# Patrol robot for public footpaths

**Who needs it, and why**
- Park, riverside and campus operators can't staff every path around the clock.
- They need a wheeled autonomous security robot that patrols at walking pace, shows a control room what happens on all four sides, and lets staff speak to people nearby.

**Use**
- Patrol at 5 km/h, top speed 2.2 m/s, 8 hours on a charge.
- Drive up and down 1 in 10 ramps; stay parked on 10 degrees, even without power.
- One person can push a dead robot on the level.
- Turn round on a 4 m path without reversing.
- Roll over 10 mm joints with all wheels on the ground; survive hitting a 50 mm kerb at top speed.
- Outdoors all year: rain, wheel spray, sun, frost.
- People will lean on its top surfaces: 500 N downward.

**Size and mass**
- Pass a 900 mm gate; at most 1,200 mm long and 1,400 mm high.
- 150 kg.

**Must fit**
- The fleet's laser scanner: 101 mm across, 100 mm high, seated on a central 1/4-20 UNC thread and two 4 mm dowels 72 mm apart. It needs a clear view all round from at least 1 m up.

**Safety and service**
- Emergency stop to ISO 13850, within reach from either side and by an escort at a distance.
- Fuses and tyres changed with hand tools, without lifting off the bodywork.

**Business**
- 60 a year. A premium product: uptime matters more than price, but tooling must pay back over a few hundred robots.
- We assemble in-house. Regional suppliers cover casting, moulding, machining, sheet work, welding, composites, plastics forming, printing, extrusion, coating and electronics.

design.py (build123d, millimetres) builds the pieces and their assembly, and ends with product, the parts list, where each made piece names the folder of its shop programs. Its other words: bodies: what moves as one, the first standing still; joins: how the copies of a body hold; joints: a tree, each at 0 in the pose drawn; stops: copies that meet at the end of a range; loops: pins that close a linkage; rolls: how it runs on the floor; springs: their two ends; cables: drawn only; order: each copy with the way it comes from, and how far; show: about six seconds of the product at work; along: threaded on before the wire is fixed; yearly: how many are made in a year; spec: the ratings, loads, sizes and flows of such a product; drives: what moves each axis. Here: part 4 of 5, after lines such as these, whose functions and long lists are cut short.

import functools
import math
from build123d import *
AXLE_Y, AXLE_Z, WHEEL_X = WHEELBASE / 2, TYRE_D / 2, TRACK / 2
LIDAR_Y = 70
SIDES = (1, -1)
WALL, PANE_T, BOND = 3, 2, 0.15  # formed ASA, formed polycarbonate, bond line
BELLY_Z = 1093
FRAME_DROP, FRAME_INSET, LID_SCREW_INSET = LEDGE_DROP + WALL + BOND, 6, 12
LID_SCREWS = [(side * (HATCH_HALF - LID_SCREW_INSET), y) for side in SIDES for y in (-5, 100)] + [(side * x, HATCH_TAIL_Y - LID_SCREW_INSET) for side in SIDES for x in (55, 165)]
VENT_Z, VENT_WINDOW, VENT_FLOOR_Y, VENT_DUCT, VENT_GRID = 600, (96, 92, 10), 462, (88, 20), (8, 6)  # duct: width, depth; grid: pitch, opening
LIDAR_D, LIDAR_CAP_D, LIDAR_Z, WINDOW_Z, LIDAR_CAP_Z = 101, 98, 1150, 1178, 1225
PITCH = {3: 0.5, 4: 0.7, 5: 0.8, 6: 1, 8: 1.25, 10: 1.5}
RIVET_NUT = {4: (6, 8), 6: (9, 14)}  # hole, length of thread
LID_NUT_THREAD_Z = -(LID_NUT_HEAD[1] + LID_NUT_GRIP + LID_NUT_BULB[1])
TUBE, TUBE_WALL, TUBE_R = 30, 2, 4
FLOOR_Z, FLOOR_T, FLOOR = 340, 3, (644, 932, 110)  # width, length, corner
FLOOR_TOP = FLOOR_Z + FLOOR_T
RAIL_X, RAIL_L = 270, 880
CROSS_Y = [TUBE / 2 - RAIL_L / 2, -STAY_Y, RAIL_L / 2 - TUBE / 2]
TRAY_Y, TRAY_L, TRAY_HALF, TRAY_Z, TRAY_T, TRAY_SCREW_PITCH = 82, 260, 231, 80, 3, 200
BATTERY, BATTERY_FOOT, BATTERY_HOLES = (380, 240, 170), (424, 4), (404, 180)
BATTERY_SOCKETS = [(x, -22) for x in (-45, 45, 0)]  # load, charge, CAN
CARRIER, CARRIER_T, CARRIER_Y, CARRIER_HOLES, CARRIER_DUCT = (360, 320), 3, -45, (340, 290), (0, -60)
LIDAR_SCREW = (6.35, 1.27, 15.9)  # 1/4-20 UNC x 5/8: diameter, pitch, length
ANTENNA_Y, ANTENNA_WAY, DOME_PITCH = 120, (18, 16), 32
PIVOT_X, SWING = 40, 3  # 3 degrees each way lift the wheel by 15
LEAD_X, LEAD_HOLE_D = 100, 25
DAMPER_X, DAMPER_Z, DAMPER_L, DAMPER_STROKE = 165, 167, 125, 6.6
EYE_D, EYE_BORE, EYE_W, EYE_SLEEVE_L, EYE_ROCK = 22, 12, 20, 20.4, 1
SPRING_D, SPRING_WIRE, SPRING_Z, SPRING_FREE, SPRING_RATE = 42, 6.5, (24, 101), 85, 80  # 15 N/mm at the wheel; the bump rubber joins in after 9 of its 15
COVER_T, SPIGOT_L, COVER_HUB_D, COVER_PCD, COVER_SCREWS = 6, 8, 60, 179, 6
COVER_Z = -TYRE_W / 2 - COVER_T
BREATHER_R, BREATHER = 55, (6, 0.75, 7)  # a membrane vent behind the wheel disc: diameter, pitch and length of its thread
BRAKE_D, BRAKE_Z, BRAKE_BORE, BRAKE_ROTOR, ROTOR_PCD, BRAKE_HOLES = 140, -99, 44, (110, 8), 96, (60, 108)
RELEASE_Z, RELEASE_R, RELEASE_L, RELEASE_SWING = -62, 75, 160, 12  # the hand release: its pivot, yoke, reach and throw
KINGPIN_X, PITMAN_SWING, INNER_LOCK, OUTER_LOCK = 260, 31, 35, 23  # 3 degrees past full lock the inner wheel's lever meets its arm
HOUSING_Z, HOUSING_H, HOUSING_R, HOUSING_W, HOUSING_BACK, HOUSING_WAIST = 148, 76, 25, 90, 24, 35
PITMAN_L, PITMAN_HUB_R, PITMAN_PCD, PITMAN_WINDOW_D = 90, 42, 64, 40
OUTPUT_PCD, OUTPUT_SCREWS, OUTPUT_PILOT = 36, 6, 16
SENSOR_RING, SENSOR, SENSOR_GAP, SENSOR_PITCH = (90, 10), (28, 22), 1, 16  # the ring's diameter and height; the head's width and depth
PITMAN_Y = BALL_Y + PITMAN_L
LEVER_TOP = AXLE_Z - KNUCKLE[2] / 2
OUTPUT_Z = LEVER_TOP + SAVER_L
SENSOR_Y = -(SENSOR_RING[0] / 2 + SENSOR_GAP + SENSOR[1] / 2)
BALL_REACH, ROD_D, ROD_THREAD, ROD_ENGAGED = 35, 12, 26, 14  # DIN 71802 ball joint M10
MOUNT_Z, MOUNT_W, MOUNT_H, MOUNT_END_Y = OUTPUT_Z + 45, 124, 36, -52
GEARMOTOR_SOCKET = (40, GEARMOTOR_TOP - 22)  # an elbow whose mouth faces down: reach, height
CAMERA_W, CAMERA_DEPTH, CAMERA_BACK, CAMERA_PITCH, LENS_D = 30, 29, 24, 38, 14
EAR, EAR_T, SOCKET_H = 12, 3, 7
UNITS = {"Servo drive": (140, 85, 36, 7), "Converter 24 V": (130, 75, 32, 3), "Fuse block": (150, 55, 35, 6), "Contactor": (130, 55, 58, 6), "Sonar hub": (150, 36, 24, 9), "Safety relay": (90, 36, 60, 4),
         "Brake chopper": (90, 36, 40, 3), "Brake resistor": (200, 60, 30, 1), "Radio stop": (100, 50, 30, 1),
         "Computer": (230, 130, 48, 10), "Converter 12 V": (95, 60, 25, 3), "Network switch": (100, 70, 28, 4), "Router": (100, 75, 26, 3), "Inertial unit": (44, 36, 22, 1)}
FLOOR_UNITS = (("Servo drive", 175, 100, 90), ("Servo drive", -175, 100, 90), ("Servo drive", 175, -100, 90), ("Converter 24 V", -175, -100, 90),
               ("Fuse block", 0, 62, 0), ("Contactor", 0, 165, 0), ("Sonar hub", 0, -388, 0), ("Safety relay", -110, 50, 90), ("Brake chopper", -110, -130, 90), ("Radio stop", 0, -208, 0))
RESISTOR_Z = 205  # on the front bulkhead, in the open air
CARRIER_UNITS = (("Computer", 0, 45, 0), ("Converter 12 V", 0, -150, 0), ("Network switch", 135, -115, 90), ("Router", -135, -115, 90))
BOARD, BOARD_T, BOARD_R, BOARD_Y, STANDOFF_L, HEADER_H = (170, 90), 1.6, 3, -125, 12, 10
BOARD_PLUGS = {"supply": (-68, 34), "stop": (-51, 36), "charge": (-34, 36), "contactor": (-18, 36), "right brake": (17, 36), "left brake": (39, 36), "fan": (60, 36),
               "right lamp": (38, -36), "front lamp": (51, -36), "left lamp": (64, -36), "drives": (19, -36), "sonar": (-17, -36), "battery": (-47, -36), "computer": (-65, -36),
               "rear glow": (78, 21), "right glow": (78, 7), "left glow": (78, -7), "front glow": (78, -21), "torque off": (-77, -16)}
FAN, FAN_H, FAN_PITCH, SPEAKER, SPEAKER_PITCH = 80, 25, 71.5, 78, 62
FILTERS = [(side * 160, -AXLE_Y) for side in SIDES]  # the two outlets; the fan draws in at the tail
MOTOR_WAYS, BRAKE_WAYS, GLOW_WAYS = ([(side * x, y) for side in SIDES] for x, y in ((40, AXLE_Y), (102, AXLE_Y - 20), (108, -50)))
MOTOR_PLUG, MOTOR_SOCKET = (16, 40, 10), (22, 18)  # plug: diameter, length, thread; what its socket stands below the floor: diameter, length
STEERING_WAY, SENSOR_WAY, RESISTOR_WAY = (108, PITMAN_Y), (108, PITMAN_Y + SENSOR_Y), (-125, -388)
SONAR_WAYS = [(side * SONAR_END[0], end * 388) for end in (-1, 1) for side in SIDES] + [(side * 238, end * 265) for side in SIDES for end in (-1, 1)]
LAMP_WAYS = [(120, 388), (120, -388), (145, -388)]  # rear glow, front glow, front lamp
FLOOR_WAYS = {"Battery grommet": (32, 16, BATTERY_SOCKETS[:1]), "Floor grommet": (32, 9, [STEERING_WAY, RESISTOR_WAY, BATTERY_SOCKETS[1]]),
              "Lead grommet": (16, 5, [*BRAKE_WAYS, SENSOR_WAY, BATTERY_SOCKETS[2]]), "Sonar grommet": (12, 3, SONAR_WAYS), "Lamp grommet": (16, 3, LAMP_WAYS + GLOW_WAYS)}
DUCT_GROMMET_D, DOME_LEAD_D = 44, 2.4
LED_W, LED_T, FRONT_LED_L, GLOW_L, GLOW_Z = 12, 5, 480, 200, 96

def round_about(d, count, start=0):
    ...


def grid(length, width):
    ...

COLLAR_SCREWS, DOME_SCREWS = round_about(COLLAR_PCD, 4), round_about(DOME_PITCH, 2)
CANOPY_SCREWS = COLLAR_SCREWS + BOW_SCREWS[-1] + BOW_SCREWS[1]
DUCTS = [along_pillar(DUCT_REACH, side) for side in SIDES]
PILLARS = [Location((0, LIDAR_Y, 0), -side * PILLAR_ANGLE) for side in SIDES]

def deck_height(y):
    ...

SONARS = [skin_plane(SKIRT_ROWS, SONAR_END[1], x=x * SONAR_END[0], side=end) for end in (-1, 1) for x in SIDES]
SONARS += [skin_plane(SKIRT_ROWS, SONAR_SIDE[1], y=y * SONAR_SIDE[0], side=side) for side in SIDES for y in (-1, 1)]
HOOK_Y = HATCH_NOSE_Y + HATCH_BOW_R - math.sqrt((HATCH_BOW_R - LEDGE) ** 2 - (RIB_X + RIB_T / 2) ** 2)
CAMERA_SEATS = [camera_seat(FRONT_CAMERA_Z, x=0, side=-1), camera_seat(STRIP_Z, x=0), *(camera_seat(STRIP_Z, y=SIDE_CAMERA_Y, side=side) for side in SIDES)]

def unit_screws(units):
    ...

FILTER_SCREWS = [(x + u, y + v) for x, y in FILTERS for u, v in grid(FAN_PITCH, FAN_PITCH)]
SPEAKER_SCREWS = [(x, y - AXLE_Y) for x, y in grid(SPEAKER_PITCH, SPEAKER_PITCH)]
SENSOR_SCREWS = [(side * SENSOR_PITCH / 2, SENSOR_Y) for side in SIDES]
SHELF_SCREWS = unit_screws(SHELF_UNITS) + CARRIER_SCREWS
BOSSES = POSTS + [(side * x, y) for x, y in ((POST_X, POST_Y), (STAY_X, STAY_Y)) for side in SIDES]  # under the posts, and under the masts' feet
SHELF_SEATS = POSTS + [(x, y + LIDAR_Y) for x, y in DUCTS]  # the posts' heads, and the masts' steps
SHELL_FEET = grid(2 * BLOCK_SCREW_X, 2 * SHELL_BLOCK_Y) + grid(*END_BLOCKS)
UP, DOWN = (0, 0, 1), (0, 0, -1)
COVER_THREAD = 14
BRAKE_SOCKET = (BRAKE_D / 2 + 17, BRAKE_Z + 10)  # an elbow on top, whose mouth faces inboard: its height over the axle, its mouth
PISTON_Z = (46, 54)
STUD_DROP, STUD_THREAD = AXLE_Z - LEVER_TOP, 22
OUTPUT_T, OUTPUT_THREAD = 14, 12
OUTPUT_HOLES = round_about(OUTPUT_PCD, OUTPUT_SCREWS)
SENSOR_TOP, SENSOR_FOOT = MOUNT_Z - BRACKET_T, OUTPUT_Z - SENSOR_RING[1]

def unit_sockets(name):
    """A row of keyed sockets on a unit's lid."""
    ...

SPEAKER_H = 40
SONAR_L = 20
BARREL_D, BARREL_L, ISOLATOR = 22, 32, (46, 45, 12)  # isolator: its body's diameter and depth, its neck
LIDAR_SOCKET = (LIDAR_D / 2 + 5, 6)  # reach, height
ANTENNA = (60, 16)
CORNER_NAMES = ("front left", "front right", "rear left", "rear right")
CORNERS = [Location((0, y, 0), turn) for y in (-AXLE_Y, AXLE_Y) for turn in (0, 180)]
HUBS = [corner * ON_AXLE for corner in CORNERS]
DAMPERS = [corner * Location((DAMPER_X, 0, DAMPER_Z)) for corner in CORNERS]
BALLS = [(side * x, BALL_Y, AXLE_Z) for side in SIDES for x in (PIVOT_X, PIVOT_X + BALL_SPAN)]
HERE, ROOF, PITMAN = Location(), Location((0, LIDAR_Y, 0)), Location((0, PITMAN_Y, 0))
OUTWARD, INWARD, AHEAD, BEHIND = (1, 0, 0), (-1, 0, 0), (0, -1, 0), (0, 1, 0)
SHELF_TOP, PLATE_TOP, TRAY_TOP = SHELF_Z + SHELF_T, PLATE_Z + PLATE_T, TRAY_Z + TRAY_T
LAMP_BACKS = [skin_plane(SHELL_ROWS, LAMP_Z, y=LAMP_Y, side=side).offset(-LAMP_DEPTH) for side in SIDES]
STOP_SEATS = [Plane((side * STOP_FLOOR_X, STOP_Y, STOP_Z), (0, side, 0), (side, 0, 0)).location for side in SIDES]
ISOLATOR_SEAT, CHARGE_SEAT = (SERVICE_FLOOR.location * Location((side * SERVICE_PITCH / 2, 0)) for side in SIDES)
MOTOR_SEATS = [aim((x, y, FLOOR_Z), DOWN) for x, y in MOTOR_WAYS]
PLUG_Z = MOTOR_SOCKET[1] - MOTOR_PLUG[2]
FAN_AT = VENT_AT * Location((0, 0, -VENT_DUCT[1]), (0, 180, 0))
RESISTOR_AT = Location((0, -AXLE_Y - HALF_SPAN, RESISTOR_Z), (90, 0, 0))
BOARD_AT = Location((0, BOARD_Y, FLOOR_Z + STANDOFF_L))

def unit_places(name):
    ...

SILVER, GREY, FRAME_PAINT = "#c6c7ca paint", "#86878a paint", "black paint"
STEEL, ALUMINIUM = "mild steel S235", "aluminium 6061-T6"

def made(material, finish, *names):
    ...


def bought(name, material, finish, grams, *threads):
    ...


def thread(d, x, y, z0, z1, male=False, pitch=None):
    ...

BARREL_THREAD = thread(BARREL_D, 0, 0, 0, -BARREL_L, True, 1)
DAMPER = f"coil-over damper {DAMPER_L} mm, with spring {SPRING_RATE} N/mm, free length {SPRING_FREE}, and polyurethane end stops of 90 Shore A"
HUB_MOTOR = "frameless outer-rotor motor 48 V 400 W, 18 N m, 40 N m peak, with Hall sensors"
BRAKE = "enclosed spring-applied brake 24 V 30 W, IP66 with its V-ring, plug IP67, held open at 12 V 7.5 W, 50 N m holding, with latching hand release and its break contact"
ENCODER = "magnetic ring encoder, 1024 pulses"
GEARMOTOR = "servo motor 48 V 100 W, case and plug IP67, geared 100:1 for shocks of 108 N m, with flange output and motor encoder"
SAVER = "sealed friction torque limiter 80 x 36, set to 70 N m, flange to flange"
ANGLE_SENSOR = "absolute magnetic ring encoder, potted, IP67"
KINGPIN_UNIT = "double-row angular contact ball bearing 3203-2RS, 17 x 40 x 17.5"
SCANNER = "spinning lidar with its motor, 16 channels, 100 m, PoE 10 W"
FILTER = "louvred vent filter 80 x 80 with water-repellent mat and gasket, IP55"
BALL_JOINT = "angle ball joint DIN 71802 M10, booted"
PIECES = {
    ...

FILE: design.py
    **made("structural steel S355", FRAME_PAINT, "Arm plate"),
    **made("structural steel S355", "zinc steel", "Steering lever", "Pitman arm"),
    **made("alloy steel 42CrMo4", "zinc steel", "Knuckle", "Stub axle", "Motor axle"),  # from quenched and tempered bar
    **made("steel C45", "zinc steel", "Tie rod"),
    **made("stainless steel 303", "stainless steel", "Pivot sleeve", "Damper sleeve", "Front seal sleeve", "Rear seal sleeve", "Kingpin spacer"),
    **made(ALUMINIUM, "black anodised aluminium", "Drum", "Tyre ring", "Hub cover", "Motor cover", "Axle flange", "Kingpin housing"),
    **made(ALUMINIUM, "aluminium", "Mast", "Pedestal", "Canopy plate"),
    **made("aluminium 6063-T6", "aluminium", "Post"),
    **made("aluminium 5052-H32", "aluminium", "Shelf", "Computer carrier", "Lid rib"),
    **made("aluminium 5052-H32", FRAME_PAINT, "Battery tray", "Floor"),
    **made("FR4", "green plastic", "Safety board"),
    # Tightening: motor nuts 60 N m, which is 17 kN, 115 MPa in the hollow axle's neck and 22 MPa under its sleeve; axle nuts 80 N m on the stub axles and 40 on the kingpins
    **{name: {"bought": size, "finish": "zinc steel"} for name, size in {
        "Pivot bolt": "ISO4017 M10x110", "Damper bolt": "ISO4017 M8x45", "Lock nut M10": "ISO7040 M10", "Lock nut M8": "ISO7040 M8", "Jam nut": "ISO4035 M10",
        "Axle nut": "ISO10511 M16x1.5", "Axle washer": "ISO7089 M16", "Cover screw": "ISO7380 M5x16", "Rotor screw": "ISO4762 M5x20", "Brake screw": "ISO4762 M6x35",
        "Arm screw": "ISO4762 M8x25", "Screw M8x20": "ISO4762 M8x20", "Screw M6x16": "ISO4762 M6x16", "Screw M5x16": "ISO4762 M5x16", "Screw M4x12": "ISO4762 M4x12",
        "Screw M4x8": "ISO4762 M4x8", "Screw M3x8": "ISO4762 M3x8", "Battery screw": "ISO4762 M6x12", "Fan screw": "ISO4762 M4x30", "Post screw": "ISO4762 M8x50",
        "Shelf screw": "ISO4762 M8x20", "Mast screw": "ISO4762 M8x30", "Shell screw": "ISO4762 M5x12", "Camera screw": "TAPPING 2.9x9.5", "Lid screw": "ISO7380 M4x20",
        "Ring screw": "ISO7380 M5x16", "Filter screw": "ISO4762 M4x16", "Motor nut": "ISO4035 M20x1.5", "Motor washer": "ISO7089 M20", "Saver screw": "ISO4762 M6x16",
        "Sensor screw": "ISO4762 M5x16", "Pedestal screw": "ISO4762 M5x20", "Resistor screw": "ISO4762 M4x8",
        "Canopy screw": "ISO7380 M5x40", "Standoff": "STANDOFF M3x12", "Clinch nut M4": "CLINCH M4", "Clinch nut M5": "CLINCH M5", "Clinch nut M6": "CLINCH M6"}.items()},
    # The bearings are sealed on both sides, with C3 clearance
    **{name: {"bought": size} for name, size in {
        "Dowel": "ISO2338 4x12", "Insert": "INSERT M5x8", "Vent insert": "INSERT M4x8", "Cover O-ring": "ORING 164x2.5", "Camera O-ring": "ORING 15x2.5",
        "Wheel bearing outer": "BEARING 6004", "Wheel bearing inner": "BEARING 6004"}.items()},
    "Kingpin bearing outer": bought(KINGPIN_UNIT, "bearing steel 100Cr6", "steel", 68),
    "Kingpin bearing inner": bought(KINGPIN_UNIT, "bearing steel 100Cr6", "steel", 28),
    "Wide washer": bought("washer DIN 7349 5.3 x 15 x 2", "steel", "zinc steel", 2.4),
    "Rivet nut M6": bought("flush rivet nut M6", "steel", "zinc steel", 4, thread(6, 0, 0, 0, -RIVET_NUT[6][1])),
    "Rivet nut M4": {**bought("sealed closed-end rivet nut M4 with a 3.5 mm spacer head, for a grip of 5 to 6.5", "stainless steel", "stainless steel", 3,
                              thread(4, 0, 0, LID_NUT_THREAD_Z, LID_NUT_THREAD_Z - RIVET_NUT[4][1])), "set": True},
    "Sealing washer": bought("bonded sealing washer M5, 10 x 1, with NBR lip", "steel", "zinc steel", 0.4),
    "Breather": bought("screw-in membrane vent M6 x 0.75, IP67", "stainless steel", "stainless steel", 4, thread(BREATHER[0], 0, 0, 0, -BREATHER[2], True, BREATHER[1])),
    "Brake seal": bought("V-ring for a 110 mm shaft", "rubber NBR", "black rubber", 14),
    "Panel nut": bought("panel nut M22 x 1", "brass", "nickel", 8, thread(BARREL_D, 0, 0, 0, 5, pitch=1)),
    "Kingpin washer": bought("support washer DIN 988 16 x 22 x 1.2", "spring steel", "blackened steel", 2),
    "Pivot shim": bought("shim washer 10.2 x 26 x 0.5", "stainless steel", "stainless steel", 1.8),
    "Damper shim": bought("shim washer 8.2 x 20 x 0.5", "stainless steel", "stainless steel", 1),
    "Circlip": {**bought("circlip DIN 472 42 x 1.75", "spring steel", "blackened steel", 5), "flexible": True},
    "Canopy spacer": bought("spacer 10 x 5.3 x 20", "aluminium", "aluminium", 3),
    "Key": bought("parallel key DIN 6885 A 6 x 6 x 18", "steel C45", "steel", 5),
    "Pivot bush": bought("flanged bush 16 x 20 x 15, oiled", "sintered bronze", "bronze", 16),
    "Lip seal": bought("shaft seal 26 x 37 x 7", "rubber NBR", "black rubber", 7),
    "Lid seal": bought("adhesive EPDM sponge strip 8 x 5", "foam", "black rubber", 12),
    "Sill seal": bought("adhesive EPDM sponge strip 8 x 6", "foam", "black rubber", 24),
    "Lidar seal": bought("adhesive EPDM sponge strip 4 x 3", "foam", "black rubber", 2),
    "Arm grommet": bought("split grommet for a 25 mm hole", "rubber EPDM", "black rubber", 1),
    **{name: bought(f"split sealing grommet for a {hole} mm hole and a {grips} mm cable", "rubber EPDM", "black rubber", round(hole**2 / 150)) for name, (hole, grips, _) in FLOOR_WAYS.items()},
    "Canopy grommet": bought("split grommet for a 20 mm hole", "rubber EPDM", "black rubber", 2),
    "Dome grommet": bought("split sealing grommet for a 14 mm hole and a 2.4 mm cable", "rubber EPDM", "black rubber", 1),
    "Carrier grommet": bought("grommet for a 44 mm hole", "rubber EPDM", "black rubber", 4),
    "Front tyre": bought("solid stretch-on tyre 250 x 84, for a 190 x 70 rim", "rubber NR", "black rubber", 1800),
    "Rear tyre": bought("solid stretch-on tyre 250 x 70, for a 190 x 70 rim", "rubber NR", "black rubber", 1600),
    "Damper body": bought(DAMPER, "aluminium", "black paint", 190),
    "Damper rod": bought(DAMPER, "steel", "chrome", 130),
    "Damper spring": bought(DAMPER, "spring steel", "#c0281e paint", 200),
    "Bump rubber": bought(DAMPER, "TPU", "#d8c690 plastic", 8),
    "Rebound rubber": bought(DAMPER, "TPU", "#d8c690 plastic", 2),
    "Ball stud": bought(BALL_JOINT, "steel", "zinc steel", 42, thread(10, 0, 0, -STUD_DROP, -STUD_DROP - STUD_THREAD, True)),
    "Ball socket": bought(BALL_JOINT, "steel", "zinc steel", 52, {"male": False, "d": 10, "pitch": PITCH[10], "from": [BALL_REACH, 0, 0], "to": [BALL_REACH - ROD_ENGAGED - 4, 0, 0]}),
    "Stator": bought(HUB_MOTOR, "electrical steel", "copper", 2700),
    "Magnet ring": bought(HUB_MOTOR, "steel", "nickel", 1050),
    "Encoder ring": bought(ENCODER, "ferrite", "black plastic", 25),
    "Encoder head": bought(ENCODER, "PA6", "green plastic", 8),
    "Brake body": bought(BRAKE, "steel", "zinc steel", 3500, *[thread(6, x, y, BRAKE_Z, BRAKE_Z + 14) for x, y in grid(*BRAKE_HOLES)]),
    "Brake lever": bought(BRAKE, "steel", "#c0281e paint", 150),
    "Brake rotor": bought(BRAKE, "steel", "blackened steel", 650, *[thread(5, x, y, COVER_Z, COVER_Z - BRAKE_ROTOR[1]) for x, y in round_about(ROTOR_PCD, 4, 45)]),
    "Steering gearmotor": bought(GEARMOTOR, "steel", "dark grey paint", 2300),
    "Steering output": bought(GEARMOTOR, "steel", "steel", 320, *[thread(6, x, y, OUTPUT_Z, OUTPUT_Z + OUTPUT_THREAD) for x, y in OUTPUT_HOLES]),
    "Saver hub": bought(SAVER, "steel", "blackened steel", 500),
    "Saver ring": bought(SAVER, "steel", "zinc steel", 600, *[thread(6, x, y, LEVER_TOP, LEVER_TOP + OUTPUT_THREAD) for x, y in round_about(PITMAN_PCD, 4, 45)]),
    "Sensor ring": bought(ANGLE_SENSOR, "ferrite", "black plastic", 50),
    "Steering sensor": bought(ANGLE_SENSOR, "aluminium", "black paint", 70, *[thread(5, x, y, SENSOR_TOP, SENSOR_TOP - COVER_THREAD) for x, y in SENSOR_SCREWS]),
    "Motor socket": bought("panel socket 22 mm, IP67, three poles of 30 A and nine signals", "PA6", "black plastic", 35, BARREL_THREAD,
                           thread(MOTOR_PLUG[0], 0, 0, MOTOR_SOCKET[1], PLUG_Z - 2, pitch=1)),
    "Motor plug": bought("moulded round plug 16 mm with a screw ring, IP67, three poles of 30 A and nine signals", "PA6", "black plastic", 20, thread(MOTOR_PLUG[0], 0, 0, 0, MOTOR_PLUG[2], True, 1)),
    "Battery": bought("LiFePO4 battery pack 51.2 V 40 Ah, case and plugs sealed to IP67, with protection board (BMS), thermistor, fuses, a charge gauge on CAN, and heating mats of 60 W that the charger feeds below 5 C", "steel", "#27408b paint", 22000),
    "Servo drive": bought("servo drive 48 V 15 A, 30 A peak, CAN, safe torque off", "aluminium", "black paint", 650),
    "Converter 24 V": bought("DC converter 48 V to 24 V 10 A", "aluminium", "aluminium", 600),
    "Converter 12 V": bought("DC converter 48 V to 12 V 5 A", "aluminium", "aluminium", 280),
    "Fuse block": bought("fuse block 58 V with 50 A main fuse and branch fuses 40 A, 10 A and 5 A", "PA6", "black plastic", 350),
    "Contactor": bought("contactor 48 V 100 A, coil 24 V, with mirror contact, precharge, three outlets fused 20 A and one 30 A", "PA6", "dark grey plastic", 650),
    "Brake chopper": bought("brake chopper 48 V 30 A, on at 56.5 V, CAN, with an input for the resistor's thermal switch", "aluminium", "black paint", 180),
    "Brake resistor": bought("brake resistor 2.2 ohm 300 W, 1.5 kW for 5 s, in an aluminium case, IP65, with thermal switch", "aluminium", "aluminium", 650),
    "Radio stop": bought("safety radio stop receiver 24 V 1 W with its aerial, two break contacts", "ABS", "#e6c619 plastic", 160),
    "Safety relay": bought("safety relay 24 V 2 W, two channels with cross-fault test, monitored reset, two outputs of 6 A", "PA6", "#e6c619 plastic", 200),
    "Sonar hub": bought("ultrasonic controller 24 V, eight channels, CAN", "ABS", "black plastic", 130),
    "Computer": bought("fanless computer 24 V 60 W with five camera inputs, CAN and audio amplifier", "aluminium", "dark grey paint", 2600),
    "Network switch": bought("Ethernet switch 12 V with PoE", "steel", "#27408b paint", 300),
    "Router": bought("cellular router 12 V with RTK satellite receiver", "aluminium", "black paint", 320),
    "Inertial unit": bought("inertial measurement unit, USB", "aluminium", "#d2691e paint", 55),
    "Fan": bought("fan 24 V 2 W, 80 x 25, with finger guard", "PBT-GF30", "black plastic", 90),
    "Vent filter": bought(FILTER, "PA6", "black plastic", 28),
    "Filter mat": bought(FILTER, "felt", "white plastic", 2),
    "Loudspeaker": bought("weatherproof loudspeaker 4 ohm 20 W with gasket", "steel", "black paint", 380),
    "Front lamp": bought("potted LED strip, white, 24 V 8 W", "TPU", "white plastic", 45),
    "Side lamp": bought("potted LED strip, white, 24 V 2 W", "TPU", "white plastic", 14),
    "Glow strip": bought("potted LED strip, cyan, 24 V 3 W", "TPU", "#5ff5e6 plastic", 19),
    "Sonar": bought("ultrasonic sensor 40 kHz, 20 mm, sealed", "aluminium", GREY, 15),
    "Camera": bought("camera 2 MP, 120 degrees, GMSL over coax", "aluminium", "black paint", 70),
    "Dome camera": bought("fisheye dome camera, GMSL over coax", "PC", "#2a3a6e plastic", 60, *[thread(3, x, y, 0, -7) for x, y in DOME_SCREWS]),
    "Stop button": bought("emergency stop button 22 mm, 30 mm head with key release, two break contacts, 24 V 6 A", "PA6", "#b3262c plastic", 55, BARREL_THREAD),
    "Isolator": bought("battery isolator switch 58 V 100 A with key, 22 mm neck", "PA6", "black plastic", 150, thread(BARREL_D, 0, 0, -WALL, ISOLATOR[2], True, 1)),
    "Charge socket": bought("charge socket 58 V 20 A with cap and a contact that the plug opens, 22 mm", "PA6", "black plastic", 45, BARREL_THREAD),
    "Lidar base": bought(SCANNER, "aluminium", "aluminium", 400, thread(LIDAR_SCREW[0], 0, 0, 0, 11, pitch=LIDAR_SCREW[1])),
    "Lidar screw": bought("socket screw 1/4-20 UNC x 5/8", "stainless steel", "stainless steel", 7, thread(LIDAR_SCREW[0], 0, 0, 0, -LIDAR_SCREW[2], True, LIDAR_SCREW[1])),
    "Lidar window": bought(SCANNER, "PC", "#24387f plastic", 35),
    "Lidar cap": bought(SCANNER, "aluminium", "aluminium", 145),
    "Lidar rotor": bought(SCANNER, "aluminium", "black plastic", 370),
    "Antenna": bought("combined satellite and cellular antenna, adhesive", "ABS", "black plastic", 85),
}


def copies(name, first, last=None):
    return [f"{name}-{k}" for k in range(first, (last or first) + 1)]


def lot(name, k, size):
    """The kth set of so many copies."""
    return copies(name, size * (k - 1) + 1, size * k)


def kth(k, *names):
    return [f"{name}-{k}" for name in names]


def point(frame, *xyz):
    return [round(v, 3) for v in (frame * Location(xyz)).position]


def heading(frame, *xyz):
    return [round(b - a, 4) for a, b in zip(frame.position, (frame * Location(xyz)).position)]


# ================================================================ bodies, joins and joints
BODIES = {"frame": ["Rail-1"], "lidar rotor": ["Lidar rotor-1"],
          "pitman": [*kth(1, "Pitman arm", "Steering output", "Saver hub", "Saver ring", "Sensor ring", "Ball stud"), *copies("Saver screw", 1, OUTPUT_SCREWS), *copies("Screw M6x16", 13, 16),
                     "Ball stud-3", "Lock nut M10-5", "Lock nut M10-7", *copies("Dowel", 3, 4)]}
TYRES = copies("Front tyre", 1, 2) + copies("Rear tyre", 1, 2)
JOINS, JOINTS, LOOPS, STOPS, SPRINGS = [], [], [], [], []


def join(how, host, *names):
    JOINS.extend([name, host, how] for name in names)


def joint(name, kind, on, moves, at, axis, **more):
    JOINTS.append({"name": name, "type": kind, "on": on, "moves": moves, "at": at, "axis": axis, **more})


for k, (name, corner, hub, damper) in enumerate(zip(CORNER_NAMES, CORNERS, HUBS, DAMPERS), 1):
    front, m = k <= 2, (k - 1) % 2 + 1
    arm, wheel, upper, lower = (f"{name} {part}" for part in ("arm", "wheel", "damper rod", "damper body"))
    carrier = f"{name} knuckle" if front else arm
    beam, drum, cover, axle = f"Arm beam-{k}", f"Drum-{k}", f"{'Hub' if front else 'Motor'} cover-{m}", f"{'Stub' if front else 'Motor'} axle-{m}"
    outers, inners = lot("Wheel bearing outer", k, 2), lot("Wheel bearing inner", k, 2)
    BODIES[arm] = [*kth(k, "Arm beam", "Pivot tube", "Arm plate", "Damper sleeve", "Damper bolt", "Lock nut M8"), *lot("Damper lug", k, 2), *lot("Damper shim", k, 2), *lot("Pivot bush", k, 2), *lot("Arm screw", k, 4)]
    BODIES[wheel] = [*kth(k, "Drum", "Tyre ring", "Wheel disc", "Cover O-ring", "Lip seal", "Circlip", "Breather"), TYRES[k - 1], cover, *outers, *lot("Cover screw", k, COVER_SCREWS), *lot("Ring screw", k, COVER_SCREWS)]
    BODIES[upper], BODIES[lower] = kth(k, "Damper rod", "Bump rubber", "Rebound rubber"), kth(k, "Damper body", "Damper spring")
    BODIES.setdefault(carrier, []).extend([axle, *inners, *(kth(m, "Axle washer", "Axle nut") if front else kth(m, "Motor washer", "Motor nut")), f"{'Front' if front else 'Rear'} seal sleeve-{m}"])
    join("weld", beam, *kth(k, "Pivot tube", "Arm plate"), *lot("Damper lug", k, 2))  # MIG fillets
    join("weld", f"Damper bridge-{k}", *lot("Damper lug", 4 + k, 2), *lot("Bulkhead", (k + 1) // 2, 2))
    join("press", f"Pivot tube-{k}", *lot("Pivot bush", k, 2))
    join("press", drum, TYRES[k - 1], outers[1])
    join("press", cover, f"Lip seal-{k}", outers[0])
    join("snap", drum, f"Wheel disc-{k}")
    join("snap", cover, f"Circlip-{k}")
    joint(f"{name} swing", "hinge", "frame", arm, point(corner, PIVOT_X, 0, AXLE_Z), heading(corner, *AHEAD), range=[-SWING, SWING])
    joint(f"{name} damper eye", "hinge", "frame", upper, point(damper, 0, 0, DAMPER_L), heading(corner, *AHEAD), range=[-EYE_ROCK, EYE_ROCK])
    joint(f"{name} damper", "slide", upper, lower, point(damper, 0, 0, PISTON_Z[0]), list(UP), range=[-DAMPER_STROKE, DAMPER_STROKE])
    LOOPS.append({"between": [lower, arm], "at": point(damper, 0, 0, 0), "axis": heading(corner, *AHEAD)})
    STOPS += [{"joint": f"{name} swing", "at": end * SWING, "between": kth(k, rubber, "Damper body")} for end, rubber in zip(SIDES, ("Bump rubber", "Rebound rubber"))]
    SPRINGS.append({"copy": f"Damper spring-{k}", "from": [lower, point(damper, 0, 0, SPRING_Z[0])], "to": [upper, point(damper, 0, 0, SPRING_Z[1])]})
    if front:
        rod, (inner, outer) = f"{name} tie rod", BALLS[2 * m - 2:2 * m]
        BODIES[arm] += [f"Kingpin housing-{m}", *lot("Kingpin bearing outer", m, 2)]
        BODIES[carrier] += [*kth(m, "Knuckle", "Kingpin spacer", "Kingpin washer", "Steering lever"), *lot("Kingpin bearing inner", m, 2), *lot("Screw M8x20", m, 2),
                            f"Axle nut-{2 + m}", f"Ball stud-{2 * m}", f"Lock nut M10-{4 + 2 * m}"]
        BODIES[rod] = [f"Tie rod-{m}", *lot("Ball socket", m, 2), *lot("Jam nut", m, 2)]
        join("press", f"Kingpin housing-{m}", *lot("Kingpin bearing outer", m, 2))
        joint(f"{name} kingpin", "hinge", arm, carrier, point(corner, KINGPIN_X, 0, HOUSING_Z), list(UP), range=[-OUTER_LOCK, INNER_LOCK] if m == 1 else [-INNER_LOCK, OUTER_LOCK])
        joint(f"{name} ball", "ball", "pitman", rod, list(inner), heading(corner, *OUTWARD))
        LOOPS.append({"between": [rod, carrier], "type": "ball", "at": list(outer), "axis": list(UP)})
    else:
        BODIES[arm] += [*kth(m, "Stator", "Encoder head", "Brake body", "Axle flange", "Arm grommet"), *lot("Key", m, 2), *lot("Brake screw", m, 4)]
        BODIES[wheel] += [*kth(m, "Magnet ring", "Encoder ring", "Brake rotor", "Brake seal"), *lot("Rotor screw", m, 4), *lot("Sealing washer", m, 4)]
        join("press", f"Brake rotor-{m}", f"Brake seal-{m}")
        join("press", axle, f"Stator-{m}", *lot("Key", m, 2))
        join("glue", drum, f"Magnet ring-{m}")
        join("glue", cover, f"Encoder ring-{m}")
        join("glue", f"Stator-{m}", f"Encoder head-{m}")
        BODIES[f"{name} brake lever"] = kth(m, "Brake lever")
        joint(f"{name} brake release", "hinge", arm, f"{name} brake lever", point(hub, 0, 0, RELEASE_Z), list((UP, DOWN)[m - 1]), range=[0, RELEASE_SWING], holds_by=kth(m, "Brake lever", "Brake body"))
    joint(f"{name} wheel", "hinge", carrier, wheel, point(hub, 0, 0, 0), list(OUTWARD))

JOINTS.insert(0, {"name": "steering", "type": "hinge", "on": "frame", "moves": "pitman", "at": [0, PITMAN_Y, LEVER_TOP], "axis": list(DOWN), "range": [-PITMAN_SWING, PITMAN_SWING]})
joint("lidar", "hinge", "frame", "lidar rotor", [0, LIDAR_Y, WINDOW_Z], list(UP))

FLOOR_UNIT_SCREWS = len(unit_screws(FLOOR_UNITS) + SPEAKER_SCREWS)
FLOOR_NUTS, FEET, LID_NUTS = FLOOR_UNIT_SCREWS + len(FILTER_SCREWS), len(SHELL_FEET), copies("Rivet nut M4", 1, len(LID_SCREWS))
CARRIER_NUTS = copies("Clinch nut M4", FLOOR_NUTS + 1, FLOOR_NUTS + len(unit_screws(CARRIER_UNITS)))
SHELF_NUTS = copies("Clinch nut M4", FLOOR_NUTS + len(CARRIER_NUTS) + 1, FLOOR_NUTS + len(CARRIER_NUTS) + len(SHELF_SCREWS))
FRAME_TUBES = copies("Cross tube", 1, len(CROSS_Y)) + copies("Post tube", 1, 2) + ["Stay tube-1"]
CANOPY_INSERTS = copies("Insert", FEET + 1, FEET + len(CANOPY_SCREWS))
for rail in (1, 2):
    join("weld", f"Rail-{rail}", *FRAME_TUBES)
    join("crimp", f"Rail-{rail}", *lot("Rivet nut M6", rail, 4), *lot("Rivet nut M6", 4 + rail, 2))
for k, (host, plate) in enumerate((("Post tube-1", "Bulkhead-1"), ("Post tube-2", "Bulkhead-4"), ("Stay tube-1", "Bulkhead-3")), 1):
    join("weld", host, plate, *lot("Post boss", k, 2))
for cross, plate in enumerate(("Bumper bracket-1", "Bulkhead-2", "Bumper bracket-2"), 1):
    join("weld", f"Cross tube-{cross}", plate)
join("weld", "Bulkhead-1", "Steering mount-1")
join("press", "Steering mount-1", *copies("Clinch nut M5", 1, 4))
join("press", "Floor-1", *copies("Clinch nut M5", 5, 8), *copies("Clinch nut M4", 1, FLOOR_NUTS), *copies("Standoff", 1, 6))
join("press", "Shelf-1", *SHELF_NUTS)
join("press", "Computer carrier-1", *CARRIER_NUTS)
join("press", "Battery tray-1", *copies("Clinch nut M6", 1, 4))
join("press", "Pedestal-1", *copies("Dowel", 1, 2))
join("press", "Saver ring-1", *copies("Dowel", 3, 4))
join("press", "Canopy collar-1", *CANOPY_INSERTS[:4])
join("press", "Nose bow-1", *CANOPY_INSERTS[4:6])
join("press", "Tail bow-1", *CANOPY_INSERTS[6:])
join("press", "Vent cup-1", *copies("Vent insert", 1, 8))
join("crimp", "Hatch frame-1", *LID_NUTS)
for k in (1, 2):
    join("weld", f"Bulkhead web-{k}", *lot("Bulkhead", k, 2))
    join("press", f"Bumper bracket-{k}", f"Clinch nut M5-{8 + k}")
    join("glue", f"{('Left', 'Right')[k - 1]} lamp lens-1", f"Side lamp-{k}")
    join("glue", f"{('Left', 'Right')[k - 1]} strip-1", f"{('Left', 'Right')[k - 1]} bezel-1")
for k in range(1, FEET + 1):
    join("press", f"Shell block-{k}", f"Insert-{k}")
# Fittings are bonded with polyurethane. Lamps, seals and the antenna are stuck on with their own tape, and the sonars bedded in sealant that can be cut out
join("glue", "Skirt-1", *kth(1, "Front lens", "Nose block", "Tail block"), *copies("Skirt block", 1, 4), *copies("Sonar", 1, 8))
join("glue", "Shell-1", *kth(1, "Left strip", "Right strip", "Left lamp lens", "Right lamp lens", "Stop cup", "Right stop cup", "Service cup", "Vent cup",
                            "Front bezel", "Rear bezel", "Left pillar", "Right pillar", "Hatch frame", "Lid seal", "Shell sill"))
join("glue", "Shell sill-1", "Sill seal-1", *copies("Shell block", 1, FEET))
join("glue", "Deck lid-1", *copies("Lid rib", 1, 2))
join("glue", "Canopy-1", *kth(1, "Canopy collar", "Nose bow", "Tail bow"))
join("glue", "Saver ring-1", "Sensor ring-1")
join("glue", "Lidar base-1", "Lidar seal-1")
join("glue", "Canopy plate-1", "Antenna-1")
join("glue", "Battery tray-1", *copies("Glow strip", 1, 2))
join("glue", "Cross tube-1", "Front lamp-1", "Glow strip-3")
join("glue", "Cross tube-3", "Glow strip-4")

# ================================================================ cables
# Every cable carries both poles, or all of its signals; the isolator's carries the plus pole there and back. Each ends in keyed plugs and is tied to the frame; plugs and ties aren't drawn
# Plugs pass the holes before the split grommets go in. Each device has a lead and a plug of its own: those of the shell stay on the shell, and plug into units that lie under the shelf's window.
# 48 V (battery, 51.2 V, 50 A main fuse, isolator; 2 x 10 mm2): contactor (40 A fuse, 2 x 6 mm2) to the three servo drives (20 A each, 2 x 2.5 mm2); converter 24 V (10 A, 2 x 1 mm2); converter 12 V (5 A, 2 x 0.75 mm2).
# The charge socket feeds the battery's own fused port (20 A, 2 x 2.5 mm2), to 55.2 V. The BMS takes no charge below 0 C; the charger first warms the cells through the pack's mats.
# Braking: what the battery can't take, the chopper (30 A outlet on the drives' side of the contactor, 2 x 4 mm2) turns into heat from 56.5 V: 1,450 W at most, against 1,410 W at both motors' peak, and 300 W for good.
# 24 V 10 A (converter): computer 2.5 A; safety board 4.4 A while the brakes lift and 2.5 A after (6.3 A fuse). The board switches contactor coil, both brakes, lamps, glow strips and fan, and feeds safety relay, radio stop, sonar hub and the drives' logic.
# 12 V 5 A (converter): router 0.6 A; network switch 1.2 A, which feeds the lidar by PoE.
# Endurance: 118 W at 24 V, with both brakes pulsed down to half voltage, and 22 W at 12 V are 155 W at the battery; rolling at 5 km/h and steering add 65 W. 90% of 2,048 Wh last 8.4 hours.
# Hub motors: drives 1 and 2, 15 A and 30 A peak, each by a lead of 3 x 2.5 mm2 and nine signal cores for Hall sensors and encoder to a socket in the floor; the motor's own cable plugs into it from below.
# Steering servo: drive 3, one hybrid cable, and the lead of the angle sensor behind the slip coupling.
# Stop: the two break contacts of each flank's button and of the escort's radio stop go, in series, to the safety relay, which tests the channels against each other and latches off.
# Output 1 feeds the contactor coil and the brakes, output 2 the drives' safe torque off, by a lead that carries no other voltage. The controller reads each output on an input of its own, and compares them.
# It also hears the sonar hub on CAN, and drops contactor and brakes by itself if something is too near or the computer falls silent.
# The relay resets only on the guard's order, and only through the contactor's mirror contact, so that a welded contactor keeps the robot stopped.
# Interlock: the contacts of the charge socket and of both hand releases lie in series with the contactor coil; plugged in or freewheeling, the robot can't drive.
# Sonars: sonar hub. Five cameras: computer, power over coax. Inertial unit (USB) and loudspeaker: computer. Antenna: router. CAN: computer, battery (charge, current, temperature), safety board, drives, chopper, sonar hub.
CABLES = []
POWER, LOW_VOLTS, DATA, COAX = "#e0701e plastic", "black rubber", "grey plastic", "#27408b plastic"
BEND, FLEX = 3.6, 40  # a fixed bend's radius in diameters; radius of the bend that takes up an arm's swing


def cable(d, finish, *corners):
    """Straight runs with rounded corners. A corner with a fourth entry flexes: from there on the cable rides on that body."""
    points, body = [Vector(corner[:3]) for corner in corners], corners[0][3] if corners[0][3:] else "frame"
    ways = [(b - a).normalized() for a, b in zip(points, points[1:])]
    through = [(body, points[0], ways[0])]
    for corner, place, before, after in zip(corners[1:], points[1:], ways, ways[1:]):
        run = (FLEX if corner[3:] else BEND * d) * math.tan(math.radians(before.get_angle(after)) / 2)
        if run > 0.5:
            through.append((body, place - before * run, before))
            body = corner[3] if corner[3:] else body
            through.append((body, place + after * run, after))
    through.append((body, points[-1], ways[-1]))
    CABLES.append({"d": d, "finish": finish, "through": [[name, [round(v, 2) for v in place], [round(v, 3) for v in way]] for name, place, way in through]})


def socket(name, k, copy=1):
    x, y, z = unit_sockets(name)[k]
    return point(unit_places(name)[copy - 1], x, y, z + SOCKET_H)


def plug(name):
    x, y = BOARD_PLUGS[name]
    return point(BOARD_AT, x, y, BOARD_T + HEADER_H)


def rise(start, z, *places):
    """Straight up or down from a point, then level over the places."""
    return [start, *[(x, y, z) for x, y, *_ in (start, *places)]]


def arch(start, z, end, *places):
    return [*rise(start, z, *places, end), end]


def via_carrier(start, low, shift, high, end):
    """From the floor through the carrier's grommet."""
    x, y = CARRIER_DUCT[0] + shift[0], CARRIER_DUCT[1] + shift[1]
    return [*rise(start, low, (x, y)), (x, y, high), (*end[:2], high), end]


def straight_into(frame, depth, run):
    """The last stretch into the back of a device that looks along its frame's Z."""
    return [point(frame, 0, 0, -depth - run), point(frame, 0, 0, -depth)]


BATTERY_TOP = TRAY_TOP + BATTERY[2] + SOCKET_H
isolator, charge_socket = straight_into(ISOLATOR_SEAT, WALL + ISOLATOR[1], 60), straight_into(CHARGE_SEAT, BARREL_L, 60)
cable(16, POWER, *arch((*BATTERY_SOCKETS[0], BATTERY_TOP), 446, socket("Fuse block", 5)))
cable(16, POWER, *rise(socket("Fuse block", 0), isolator[0][2], (-48, 300)), *isolator)
cable(9, POWER, *rise((*BATTERY_SOCKETS[1], BATTERY_TOP), 524, (31, 270)), (31, 360, charge_socket[0][2]), charge_socket[1])
cable(13, POWER, *arch(socket("Fuse block", 3), 458, socket("Contactor", 3)))
for drive, k, z in ((1, 5, 445), (2, 0, 445), (3, 4, 462)):
    cable(9, POWER, *arch(socket("Contactor", k), z, socket("Servo drive", 0, drive)))
cable(10, POWER, *arch(socket("Contactor", 1), 502, socket("Brake chopper", 2), (-75, 20)))
resistor = point(RESISTOR_AT, 0, 0, UNITS["Brake resistor"][2] + SOCKET_H)
cable(9, POWER, *rise(socket("Brake chopper", 0), 425, (-78, -240), RESISTOR_WAY), (*RESISTOR_WAY, RESISTOR_Z), (0, resistor[1] - 45, RESISTOR_Z), resistor)
cable(7, POWER, *arch(socket("Fuse block", 1), 425, socket("Converter 24 V", 2)))
cable(6, POWER, *via_carrier(socket("Fuse block", 2), 480, (-9, -11), 795, socket("Converter 12 V", 1)))
cable(7, LOW_VOLTS, *arch(socket("Converter 24 V", 0), 410, plug("supply"), (-135, -70)))
cable(7, LOW_VOLTS, *via_carrier(socket("Converter 24 V", 1), 490, (-11, 4), 809, socket("Computer", 3)))
cable(4, LOW_VOLTS, *arch(socket("Converter 12 V", 2), 780, socket("Network switch", 0)))
cable(4, LOW_VOLTS, *arch(socket("Converter 12 V", 0), 780, socket("Router", 0)))

cable(5, LOW_VOLTS, *arch(plug("contactor"), 426, socket("Contactor", 2), (-14, -20), (-23, 50)))
for side, seat, port, z in zip(SIDES, STOP_SEATS, (2, 3), (560, 540)):
    bend, back = straight_into(seat, BARREL_L, 26)
    cable(6, LOW_VOLTS, *rise(socket("Safety relay", port), z, (side * 225, 160), (side * 232, 322), bend), bend, back)  # round the mast
cable(6, LOW_VOLTS, *arch(socket("Radio stop", 0), 512, socket("Safety relay", 1)))
cable(8, LOW_VOLTS, *arch(plug("stop"), 445, socket("Safety relay", 0)))
cable(4, LOW_VOLTS, *rise(plug("charge"), 550, (39, 270)), *straight_into(CHARGE_SEAT * Location((-8, 0)), BARREL_L, 70))
cable(5, DATA, *arch((*BATTERY_SOCKETS[2], BATTERY_TOP), 392, plug("battery")))
cable(3, LOW_VOLTS, *rise(plug("fan"), VENT_Z, (0, 300)), point(FAN_AT, 0, 0, FAN_H))
cable(6, DATA, *arch(plug("drives"), 412, socket("Servo drive", 1, 3)))
cable(6, DATA, *arch(socket("Servo drive", 2, 3), 410, socket("Servo drive", 1, 1), (185, 0)))
cable(6, DATA, *arch(socket("Servo drive", 2, 1), 416, socket("Servo drive", 1, 2), (60, 120), (-110, 120)))
cable(4, DATA, *arch(socket("Servo drive", 2, 2), 420, socket("Brake chopper", 1), (-225, 40), (-225, -110)))
cable(5, LOW_VOLTS, *arch(plug("torque off"), 438, socket("Servo drive", 3, 3)))
cable(5, LOW_VOLTS, *arch(socket("Servo drive", 4, 3), 418, socket("Servo drive", 3, 1), (205, -50), (205, 70)))
cable(5, LOW_VOLTS, *arch(socket("Servo drive", 4, 1), 436, socket("Servo drive", 3, 2), (60, 135), (-110, 135)))
cable(4, DATA, *arch(plug("sonar"), 402, socket("Sonar hub", 4)))
cable(4, DATA, *via_carrier(plug("computer"), 500, (11, 4), 800, socket("Computer", 6)))
cable(4, LOW_VOLTS, *via_carrier((0, -AXLE_Y, FLOOR_TOP + SPEAKER_H), 520, (0, 12), 804, socket("Computer", 5)))
elbow, drip = point(PITMAN, GEARMOTOR_SOCKET[0], 0, GEARMOTOR_SOCKET[1]), MOUNT_Z + MOUNT_H + 12
cable(9, POWER, *rise(socket("Servo drive", 6, 3), 425, STEERING_WAY), (*STEERING_WAY, drip), (*elbow[:2], drip), elbow)
sensor = point(PITMAN, SENSOR[0] / 2, SENSOR_Y, OUTPUT_Z + 15)
cable(5, DATA, *rise(socket("Servo drive", 5, 3), 448, SENSOR_WAY), (*SENSOR_WAY, sensor[2]), sensor)

JACKET_END_Z = -27  # in the motor's axle, short of the slot
for m, (side, hub, corner) in enumerate(zip(SIDES, HUBS[2:], CORNER_NAMES[2:]), 1):
    def cores(up, out, *ends):
        return [(*point(hub, -up, 0, JACKET_END_Z), f"{corner} arm"), point(hub, -up, 0, out), *[point(hub, x, y, out) for x, y in ends]]

    motor_seat, (x, y) = MOTOR_SEATS[m - 1], BRAKE_WAYS[m - 1]
    motor_plug = point(motor_seat, 0, 0, PLUG_Z + MOTOR_PLUG[1])
    cable(9, POWER, *arch(socket("Servo drive", 6, m), 420, point(motor_seat, 0, 0, -BARREL_L), (side * 75, 205)))
    cable(9, POWER, motor_plug, (*motor_plug[:2], 235, f"{corner} arm"), (side * LEAD_X, AXLE_Y, 195), (side * LEAD_X, AXLE_Y, AXLE_Z), point(hub, 0, 0, JACKET_END_Z))
    cable(6.3, POWER, *cores(-1.7, -3, (-52, 0)))  # the three phases, in PTFE
    cable(3, DATA, *cores(3.2, -12, (-25, 0), (-25, 33), (12, 33)))
    brake, flank, end = point(hub, -BRAKE_SOCKET[0], 0, BRAKE_SOCKET[1]), corner[5:], ("rear", "front")[m - 1]
    cable(5, LOW_VOLTS, *rise(plug(f"{flank} brake"), 480 + 6 * m, (side * 90, y - 90), (x, y)), (x, y, 305), (side * 25, y, 245, f"{corner} arm"),
          (side * 90, AXLE_Y - 30, 205), (side * 185, AXLE_Y - 30, brake[2]), (side * 212, AXLE_Y, brake[2]), brake)
    cable(3, LOW_VOLTS, *rise(plug(f"{flank} lamp"), 462 + 10 * m, (side * 235, -60), (side * 235, 150)), *straight_into(LAMP_BACKS[m - 1].location * Location((0, -50)), LED_T, 50))
    way, glow_x = GLOW_WAYS[m - 1], side * (TRAY_HALF + LED_T / 2)
    cable(3, LOW_VOLTS, *rise(plug(f"{flank} glow"), 380 + 3 * m, *[(-80, -112)] * (side < 0), way), (*way, 320), (glow_x, -60, 260), (glow_x, -60, GLOW_Z), (glow_x, TRAY_Y - GLOW_L / 2, GLOW_Z))
    way, strip_y = LAMP_WAYS[m - 1], side * (RAIL_L / 2 - TUBE / 2)
    cable(3, LOW_VOLTS, *rise(plug(f"{end} glow"), 476 + 33 * side, (85, side * 260), way), (*way, 280), (85, strip_y, 280), (85, strip_y, FLOOR_Z - TUBE - LED_T))
way, lamp_z = LAMP_WAYS[2], FLOOR_Z - TUBE / 2
cable(3, LOW_VOLTS, *rise(plug("front lamp"), 430, (85, -260), way), (*way, 295), (160, -462, 295), (160, -462, lamp_z), (160, -RAIL_L / 2 - LED_T, lamp_z))

for k, (seat, way, port) in enumerate(zip(SONARS, SONAR_WAYS, (7, 1, 5, 3, 8, 6, 0, 2))):
    side, z, hub_port = math.copysign(1, seat.origin.X), 446 + 8 * (k // 2) + 60 * (k in (2, 3)), socket("Sonar hub", port)
    bend, back = straight_into(seat.location, SONAR_L, 15)
    under = [bend] if k < 4 else [bend, (*bend[:2], 290)]
    run = [(side * (244 + 2 * k), y) for y in (380 if k < 4 else 200, -300)] if way[1] > 0 else []
    cable(3, DATA, back, *under, *arch((*way, under[-1][2]), z, hub_port, *run))

for seat, port, z in zip(CAMERA_SEATS, (4, 2, 9, 0), (798, 795, 798, 798)):
    bend, back = straight_into(seat.location, CAMERA_DEPTH + SOCKET_H, 30)
    cable(3, COAX, back, *arch((*CARRIER_DUCT, bend[2]) if port == 4 else bend, z, socket("Computer", port)))
cable(5, DATA, *arch(socket("Computer", 8), 802, socket("Network switch", 2)))
cable(5, DATA, *arch(socket("Network switch", 1), 790, socket("Router", 1), (60, -100), (-60, -100)))
cable(3.5, DATA, *arch(socket("Computer", 7), 796, socket("Inertial unit", 0)))


def on_roof(x, y, z):
    return point(ROOF, x, y, z)


def toward_left_pillar(reach, z):
    return point(PILLARS[0], 0, reach, z)


(duct_x, duct_y), lidar_z = DUCTS[1], LIDAR_Z + LIDAR_SOCKET[1]
cable(5, DATA, *rise(socket("Network switch", 3), 808, on_roof(*DUCTS[0], 0)), on_roof(*DUCTS[0], 1144), toward_left_pillar(100, 1144), toward_left_pillar(66, lidar_z), toward_left_pillar(LIDAR_SOCKET[0], lidar_z))
cable(4, COAX, *rise(socket("Router", 2), 808, on_roof(duct_x - 2, duct_y - 2, 0)), on_roof(duct_x - 2, duct_y - 2, 1142), on_roof(-ANTENNA[0] / 2, ANTENNA_Y, PLATE_TOP + 8))
cable(DOME_LEAD_D, COAX, *rise(socket("Computer", 1), 800, on_roof(duct_x + 2, duct_y + 2, 0)), on_roof(duct_x + 2, duct_y + 2, 1112), on_roof(-22, 66, 1112), on_roof(0, 0, 1112), on_roof(0, 0, BELLY_Z))

# ================================================================ order of assembly
ORDER = []


def put(names, way=None, travel=40):
    names = [names] if isinstance(names, str) else list(names)
    return {"put": names, "from": list(way), "travel": travel} if way else {"put": names}


def group(name, *steps):
    ORDER.append({"group": name, "steps": list(steps)})
    return "@" + name


def bearing(name, k):
    return [f"{name} bearing outer-{k}", f"{name} bearing inner-{k}"]


def build_wheel(k, out, back):
    """A wheel on its axle; at the rear, with motor, encoder, brake and flange."""
    front, m = k <= 2, (k - 1) % 2 + 1
    drum = group(f"drum {k}", put(f"Drum-{k}"), put(bearing("Wheel", 2 * k), back, 90), put(TYRES[k - 1], out, 100), put(f"Tyre ring-{k}", out), put(lot("Ring screw", k, COVER_SCREWS) + kth(k, "Breather"), out),
                 *([] if front else [put(f"Magnet ring-{m}", back, 70)]))
    cover = [put(f"{'Hub' if front else 'Motor'} cover-{m}"), put(bearing("Wheel", 2 * k - 1), out), put(f"Circlip-{k}", out), put(f"Lip seal-{k}", back), put(f"Cover O-ring-{k}", out)]
    closing = [put(drum, out, 100), put(lot("Cover screw", k, COVER_SCREWS), back)]
    if front:
        return group(f"wheel {k}", put(f"Stub axle-{m}"), put(group(f"cover {k}", *cover), back, 100), *closing, put(f"Front seal sleeve-{m}", back, 90))
    brake = group(f"brake {k}", put(kth(m, "Brake body", "Brake rotor", "Brake lever")), put(f"Brake seal-{m}", out))
    cover += [put(f"Encoder ring-{m}", out), put(brake, back, 70), put(lot("Sealing washer", m, 4), out), put(lot("Rotor screw", m, 4), out)]
    return group(f"wheel {k}", put(f"Motor axle-{m}"), put(f"Key-{2 * m}", DOWN), put(f"Stator-{m}", out, 70), put(f"Encoder head-{m}", back, 120),
                 put(group(f"cover {k}", *cover), back, 150), put(f"Rear seal sleeve-{m}", back, 130), {"put": [f"Key-{2 * m - 1}"], "path": [[0, 0, -4], [50 * back[0], 0, 0]]},
                 put(f"Axle flange-{m}", back, 80), put(lot("Brake screw", m, 4), back, 50), put(f"Motor washer-{m}", back), put(f"Motor nut-{m}", back), *closing)


def build_corner(k):
    """A swing arm with its wheel."""
    corner, m = CORNERS[k - 1], (k - 1) % 2 + 1
    out, back, sides = heading(corner, *OUTWARD), heading(corner, *INWARD), [heading(corner, 0, side, 0) for side in SIDES]
    unit = build_wheel(k, out, back)
    if k <= 2:
        housing = group(f"housing {k}", put(f"Kingpin housing-{m}"), put(bearing("Kingpin", 2 * m - 1), DOWN), put(f"Kingpin spacer-{m}", UP, 70), put(bearing("Kingpin", 2 * m), UP))
        unit = group(f"knuckle {k}", put(f"Knuckle-{m}"), put(housing, UP, 110), put(f"Kingpin washer-{m}", UP), put(f"Axle nut-{2 + m}", UP),
                     put(unit, out, 90), put(f"Axle washer-{k}", back, 60), put(f"Axle nut-{k}", back, 60))
    return group(f"corner {k}", put(f"Arm beam-{k}"), put(f"Pivot tube-{k}", sides[0], 90), put(f"Arm plate-{k}", out), put(lot("Damper lug", k, 2), UP),
                 *[put(name, side) for name, side in zip(lot("Pivot bush", k, 2), sides)], put(f"Pivot sleeve-{k}", sides[0], 90),
                 put(unit, out, 60), put(lot("Arm screw", k, 4), back), *([put(f"Arm grommet-{m}", UP)] if k > 2 else []))


def hang_corner(k):
    """First the arm goes into its fork, then the damper into its two; each is shimmed before its bolt goes in."""
    corner = CORNERS[k - 1]
    middle, end = (BEHIND, AHEAD) if k <= 2 else (AHEAD, BEHIND)
    head_side, nut_side, back = heading(corner, *BEHIND), heading(corner, *AHEAD), heading(corner, *INWARD)
    arm = build_corner(k)
    damper = group(f"damper {k}", put(kth(k, "Damper body", "Damper rod", "Damper spring", "Bump rubber", "Rebound rubber")), put([f"Damper sleeve-{k}", f"Damper sleeve-{4 + k}"], head_side))
    steps = [put(arm, DOWN, 260), put(lot("Pivot shim", k, 2), DOWN, 60), put(f"Pivot bolt-{k}", middle, 115), put(f"Lock nut M10-{k}", end), {"put": [damper], "path": [[55 * back[0], 0, 0], [0, 0, 220]]}]
    for eye in (4 + k, k):
        steps += [put(lot("Damper shim", eye, 2), back), put(f"Damper bolt-{eye}", head_side, 80), put(f"Lock nut M8-{eye}", nut_side)]
    return steps


def build_linkage():
    rods = [group(f"tie rod {m}", put(f"Tie rod-{m}"), *[put(names, (way * side, 0, 0)) for k, way in ((2 * m - 1, -1), (2 * m, 1)) for names in (f"Jam nut-{k}", kth(k, "Ball socket", "Ball stud"))])
            for m, side in zip((1, 2), SIDES)]
    return group("linkage", put("Pitman arm-1"), *[put(rod, UP) for rod in rods], put(copies("Steering lever", 1, 2), DOWN), put(copies("Lock nut M10", 5, 8), DOWN))


def build_floor():
    boxes = [*copies("Servo drive", 1, 3), *copies("Vent filter", 1, len(FILTERS)), *copies("Filter mat", 1, len(FILTERS)),
             *kth(1, "Converter 24 V", "Fuse block", "Contactor", "Safety relay", "Radio stop", "Brake chopper", "Sonar hub", "Loudspeaker")]
    return group("floor", put("Floor-1"), put(copies("Clinch nut M4", 1, FLOOR_NUTS) + copies("Clinch nut M5", 5, 8) + copies("Standoff", 1, 6), DOWN),
                 put([copy for name, (*_, places) in FLOOR_WAYS.items() for copy in copies(name, 1, len(places))], UP), put(copies("Motor socket", 1, 2), DOWN), put(copies("Panel nut", 5, 6), UP), put(boxes, UP, 80),
                 put(copies("Screw M4x8", 1, FLOOR_UNIT_SCREWS) + copies("Filter screw", 1, len(FILTER_SCREWS)), UP, 60), put("Safety board-1", UP), put(copies("Screw M3x8", 1, 6), UP))


def build_shelf():
    return group("shelf", put("Shelf-1"), put(SHELF_NUTS, DOWN), put("Inertial unit-1", UP), put(copies("Screw M4x12", 1, 2), UP))


def build_carrier():
    return group("carrier", put("Computer carrier-1"), put(CARRIER_NUTS, DOWN), put("Carrier grommet-1", UP), put(kth(1, *[unit[0] for unit in CARRIER_UNITS]), UP, 70),
                 put(copies("Screw M4x8", FLOOR_UNIT_SCREWS + 1, FLOOR_UNIT_SCREWS + len(CARRIER_NUTS)), UP, 60))


def build_frame():
    """The clinch nuts go in while their brackets are still loose."""
    brackets = [group(f"bracket {k}", put(f"Bumper bracket-{k}"), put(f"Clinch nut M5-{8 + k}", DOWN)) for k in (1, 2)]
    mount = group("steering mount", put("Steering mount-1"), put(copies("Clinch nut M5", 1, 4), DOWN))
    return [put("Rail-1"), put(FRAME_TUBES, INWARD), put("Rail-2", INWARD), put(copies("Post boss", 1, len(BOSSES)), UP), put(copies("Bulkhead", 1, 4), DOWN),
            put(copies("Bulkhead web", 1, 2) + copies("Damper bridge", 1, 4), UP, 180), put(copies("Damper lug", 9, 16), DOWN), *[put(bracket, DOWN) for bracket in brackets], put(mount, BEHIND),
            put(copies("Rivet nut M6", 1, 8), UP), put(copies("Rivet nut M6", 9, 12), DOWN)]


def build_skirt():
    return group("skirt", put("Skirt-1"), put("Front lens-1", BEHIND, 120), put("Nose block-1", BEHIND, 60), put("Tail block-1", AHEAD, 60),
                 put(copies("Skirt block", 1, 2), INWARD, 60), put(copies("Skirt block", 3, 4), OUTWARD, 60))


def build_shell():
    vent = group("vent cup", put("Vent cup-1"), put(lot("Vent insert", 1, 4), BEHIND), put(lot("Vent insert", 2, 4), AHEAD), put("Fan-1", AHEAD), put(copies("Fan screw", 1, 4), AHEAD))
    steps = [put("Shell-1"), put("Hatch frame-1", DOWN, 480), put(kth(1, "Left strip", "Left lamp lens", "Stop cup"), INWARD, 60), put(kth(1, "Right strip", "Right lamp lens", "Right stop cup"), OUTWARD, 60),
             put(kth(1, "Left bezel", "Side lamp"), INWARD), put(["Right bezel-1", "Side lamp-2"], OUTWARD), put("Front bezel-1", BEHIND), put(kth(1, "Rear bezel", "Service cup"), AHEAD, 60),
             put("Stop button-1", OUTWARD, 70), put("Panel nut-1", INWARD), put("Stop button-2", INWARD, 70), put("Panel nut-2", OUTWARD),
             put("Charge socket-1", BEHIND, 80), put(["Panel nut-3", "Isolator-1"], AHEAD), put("Panel nut-4", BEHIND)]
    for k, seat in enumerate(CAMERA_SEATS, 1):
        steps += [put(names, heading(seat.location, *DOWN)) for names in (f"Camera O-ring-{k}", f"Camera-{k}", lot("Camera screw", k, 2))]
    steps += [{"put": [vent], "path": [[0, -200, 0], [0, 0, -300]]}, put(kth(3, "Vent filter", "Filter mat"), BEHIND), put(lot("Filter screw", 3, 4), BEHIND)]
    sill = group("sill", put("Shell sill-1"), put(copies("Shell block", 1, FEET) + ["Sill seal-1"], DOWN, 60), put(copies("Insert", 1, FEET), DOWN))
    return group("shell", *steps, put(sill, DOWN), put(LID_NUTS + kth(1, "Lid seal", "Left pillar", "Right pillar"), UP))


def build_canopy():
    belly = group("belly", put("Canopy belly-1"), put("Dome grommet-1", UP), put("Dome camera-1", DOWN), put(copies("Screw M3x8", 7, 8), UP))
    seat = group("lidar", put("Pedestal-1"), put(copies("Dowel", 1, 2), UP), put(kth(1, "Lidar base", "Lidar window", "Lidar cap", "Lidar rotor"), UP), put("Lidar screw-1", DOWN, 60),
                 put("Lidar seal-1", UP, 100))
    plate = group("canopy plate", put("Canopy plate-1"), put(seat, UP), put(copies("Pedestal screw", 1, 4), DOWN), put(["Antenna-1", *copies("Canopy grommet", 1, 2)], UP))
    crown = group("canopy", put("Canopy-1"), put(kth(1, "Canopy collar", "Nose bow", "Tail bow"), DOWN, 80), put(CANOPY_INSERTS, DOWN))
    return [put(belly, UP, 60), put(copies("Canopy spacer", 1, len(CANOPY_SCREWS)), UP), put(plate, UP), put(copies("Mast screw", 1, 2), UP), put(crown, UP, 160),
            {"put": copies("Canopy screw", 1, len(CANOPY_SCREWS)), "path": [[0, 0, -80], [0, -500, 0]]}]


ORDER += build_frame()
for k in range(1, len(CORNERS) + 1):
    ORDER += hang_corner(k)
linkage, floor, shelf, carrier, skirt, shell = build_linkage(), build_floor(), build_shelf(), build_carrier(), build_skirt(), build_shell()
lid = group("lid", put("Deck lid-1"), put(copies("Lid rib", 1, 2), DOWN))
battery = group("battery", put("Battery tray-1"), put(copies("Clinch nut M6", 1, 4), DOWN), put("Battery-1", UP, 240), put(copies("Battery screw", 1, 4), UP), put("Glow strip-1", OUTWARD), put("Glow strip-2", INWARD))
saver = group("saver", put(kth(1, "Saver hub", "Saver ring")), put(copies("Dowel", 3, 4), DOWN), put("Sensor ring-1", UP))
roof = build_canopy()
ORDER += [put(kth(1, "Steering gearmotor", "Steering output"), UP, 250), put(copies("Screw M5x16", 1, 4), UP),
          put("Steering sensor-1", DOWN), put(copies("Sensor screw", 1, 2), UP), put(saver, DOWN, 60), put(copies("Saver screw", 1, OUTPUT_SCREWS), DOWN, 60),
          put(linkage, DOWN, 80), put(copies("Screw M6x16", 13, 16) + copies("Screw M8x20", 1, 4), DOWN),
          put(battery, DOWN, 260), put(copies("Screw M6x16", 9, 12), DOWN), put(copies("Glow strip", 3, 4), DOWN, 20), put("Front lamp-1", AHEAD),
          put("Brake resistor-1", AHEAD), put(copies("Resistor screw", 1, 2), AHEAD),
          put(floor, UP), put(copies("Screw M6x16", 1, 8), UP), {"put": copies("Motor plug", 1, 2), "path": [[0, 0, -55], [0, 260, 0]]},
          put(copies("Post", 1, 2) + copies("Mast", 1, 2), UP), put(copies("Post screw", 1, len(BOSSES)), DOWN, 60),
          put(shelf, UP, 420), put(copies("Shelf screw", 1, len(SHELF_SEATS)), UP),
          put(skirt, UP, 1060), put(copies("Wide washer", 1, 6), UP), put(copies("Screw M5x16", 5, 10), UP), *[put(f"Sonar-{k}", heading(seat.location, *UP)) for k, seat in enumerate(SONARS, 1)],
          put(shell, UP, 780), put(copies("Wide washer", 7, 6 + FEET), DOWN), put(copies("Shell screw", 1, FEET), DOWN), *roof,
          {"put": [carrier], "path": [[0, 0, 140], [0, -600, 0]]}, put(copies("Screw M4x12", 3, 6), UP),
          {"put": [lid], "turn": {"at": [0, round(HOOK_Y), round(deck_height(HOOK_Y) - FRAME_DROP - WALL)], "axis": list(OUTWARD), "angle": 1}, "path": [[0, 9, 11.5], [0, 0, 60]]},
          put(copies("Lid screw", 1, len(LID_SCREWS)), UP),
          put(["Wheel disc-1", "Wheel disc-3"], OUTWARD), put(["Wheel disc-2", "Wheel disc-4"], INWARD)]

TOP_SPEED = 2200  # mm a second
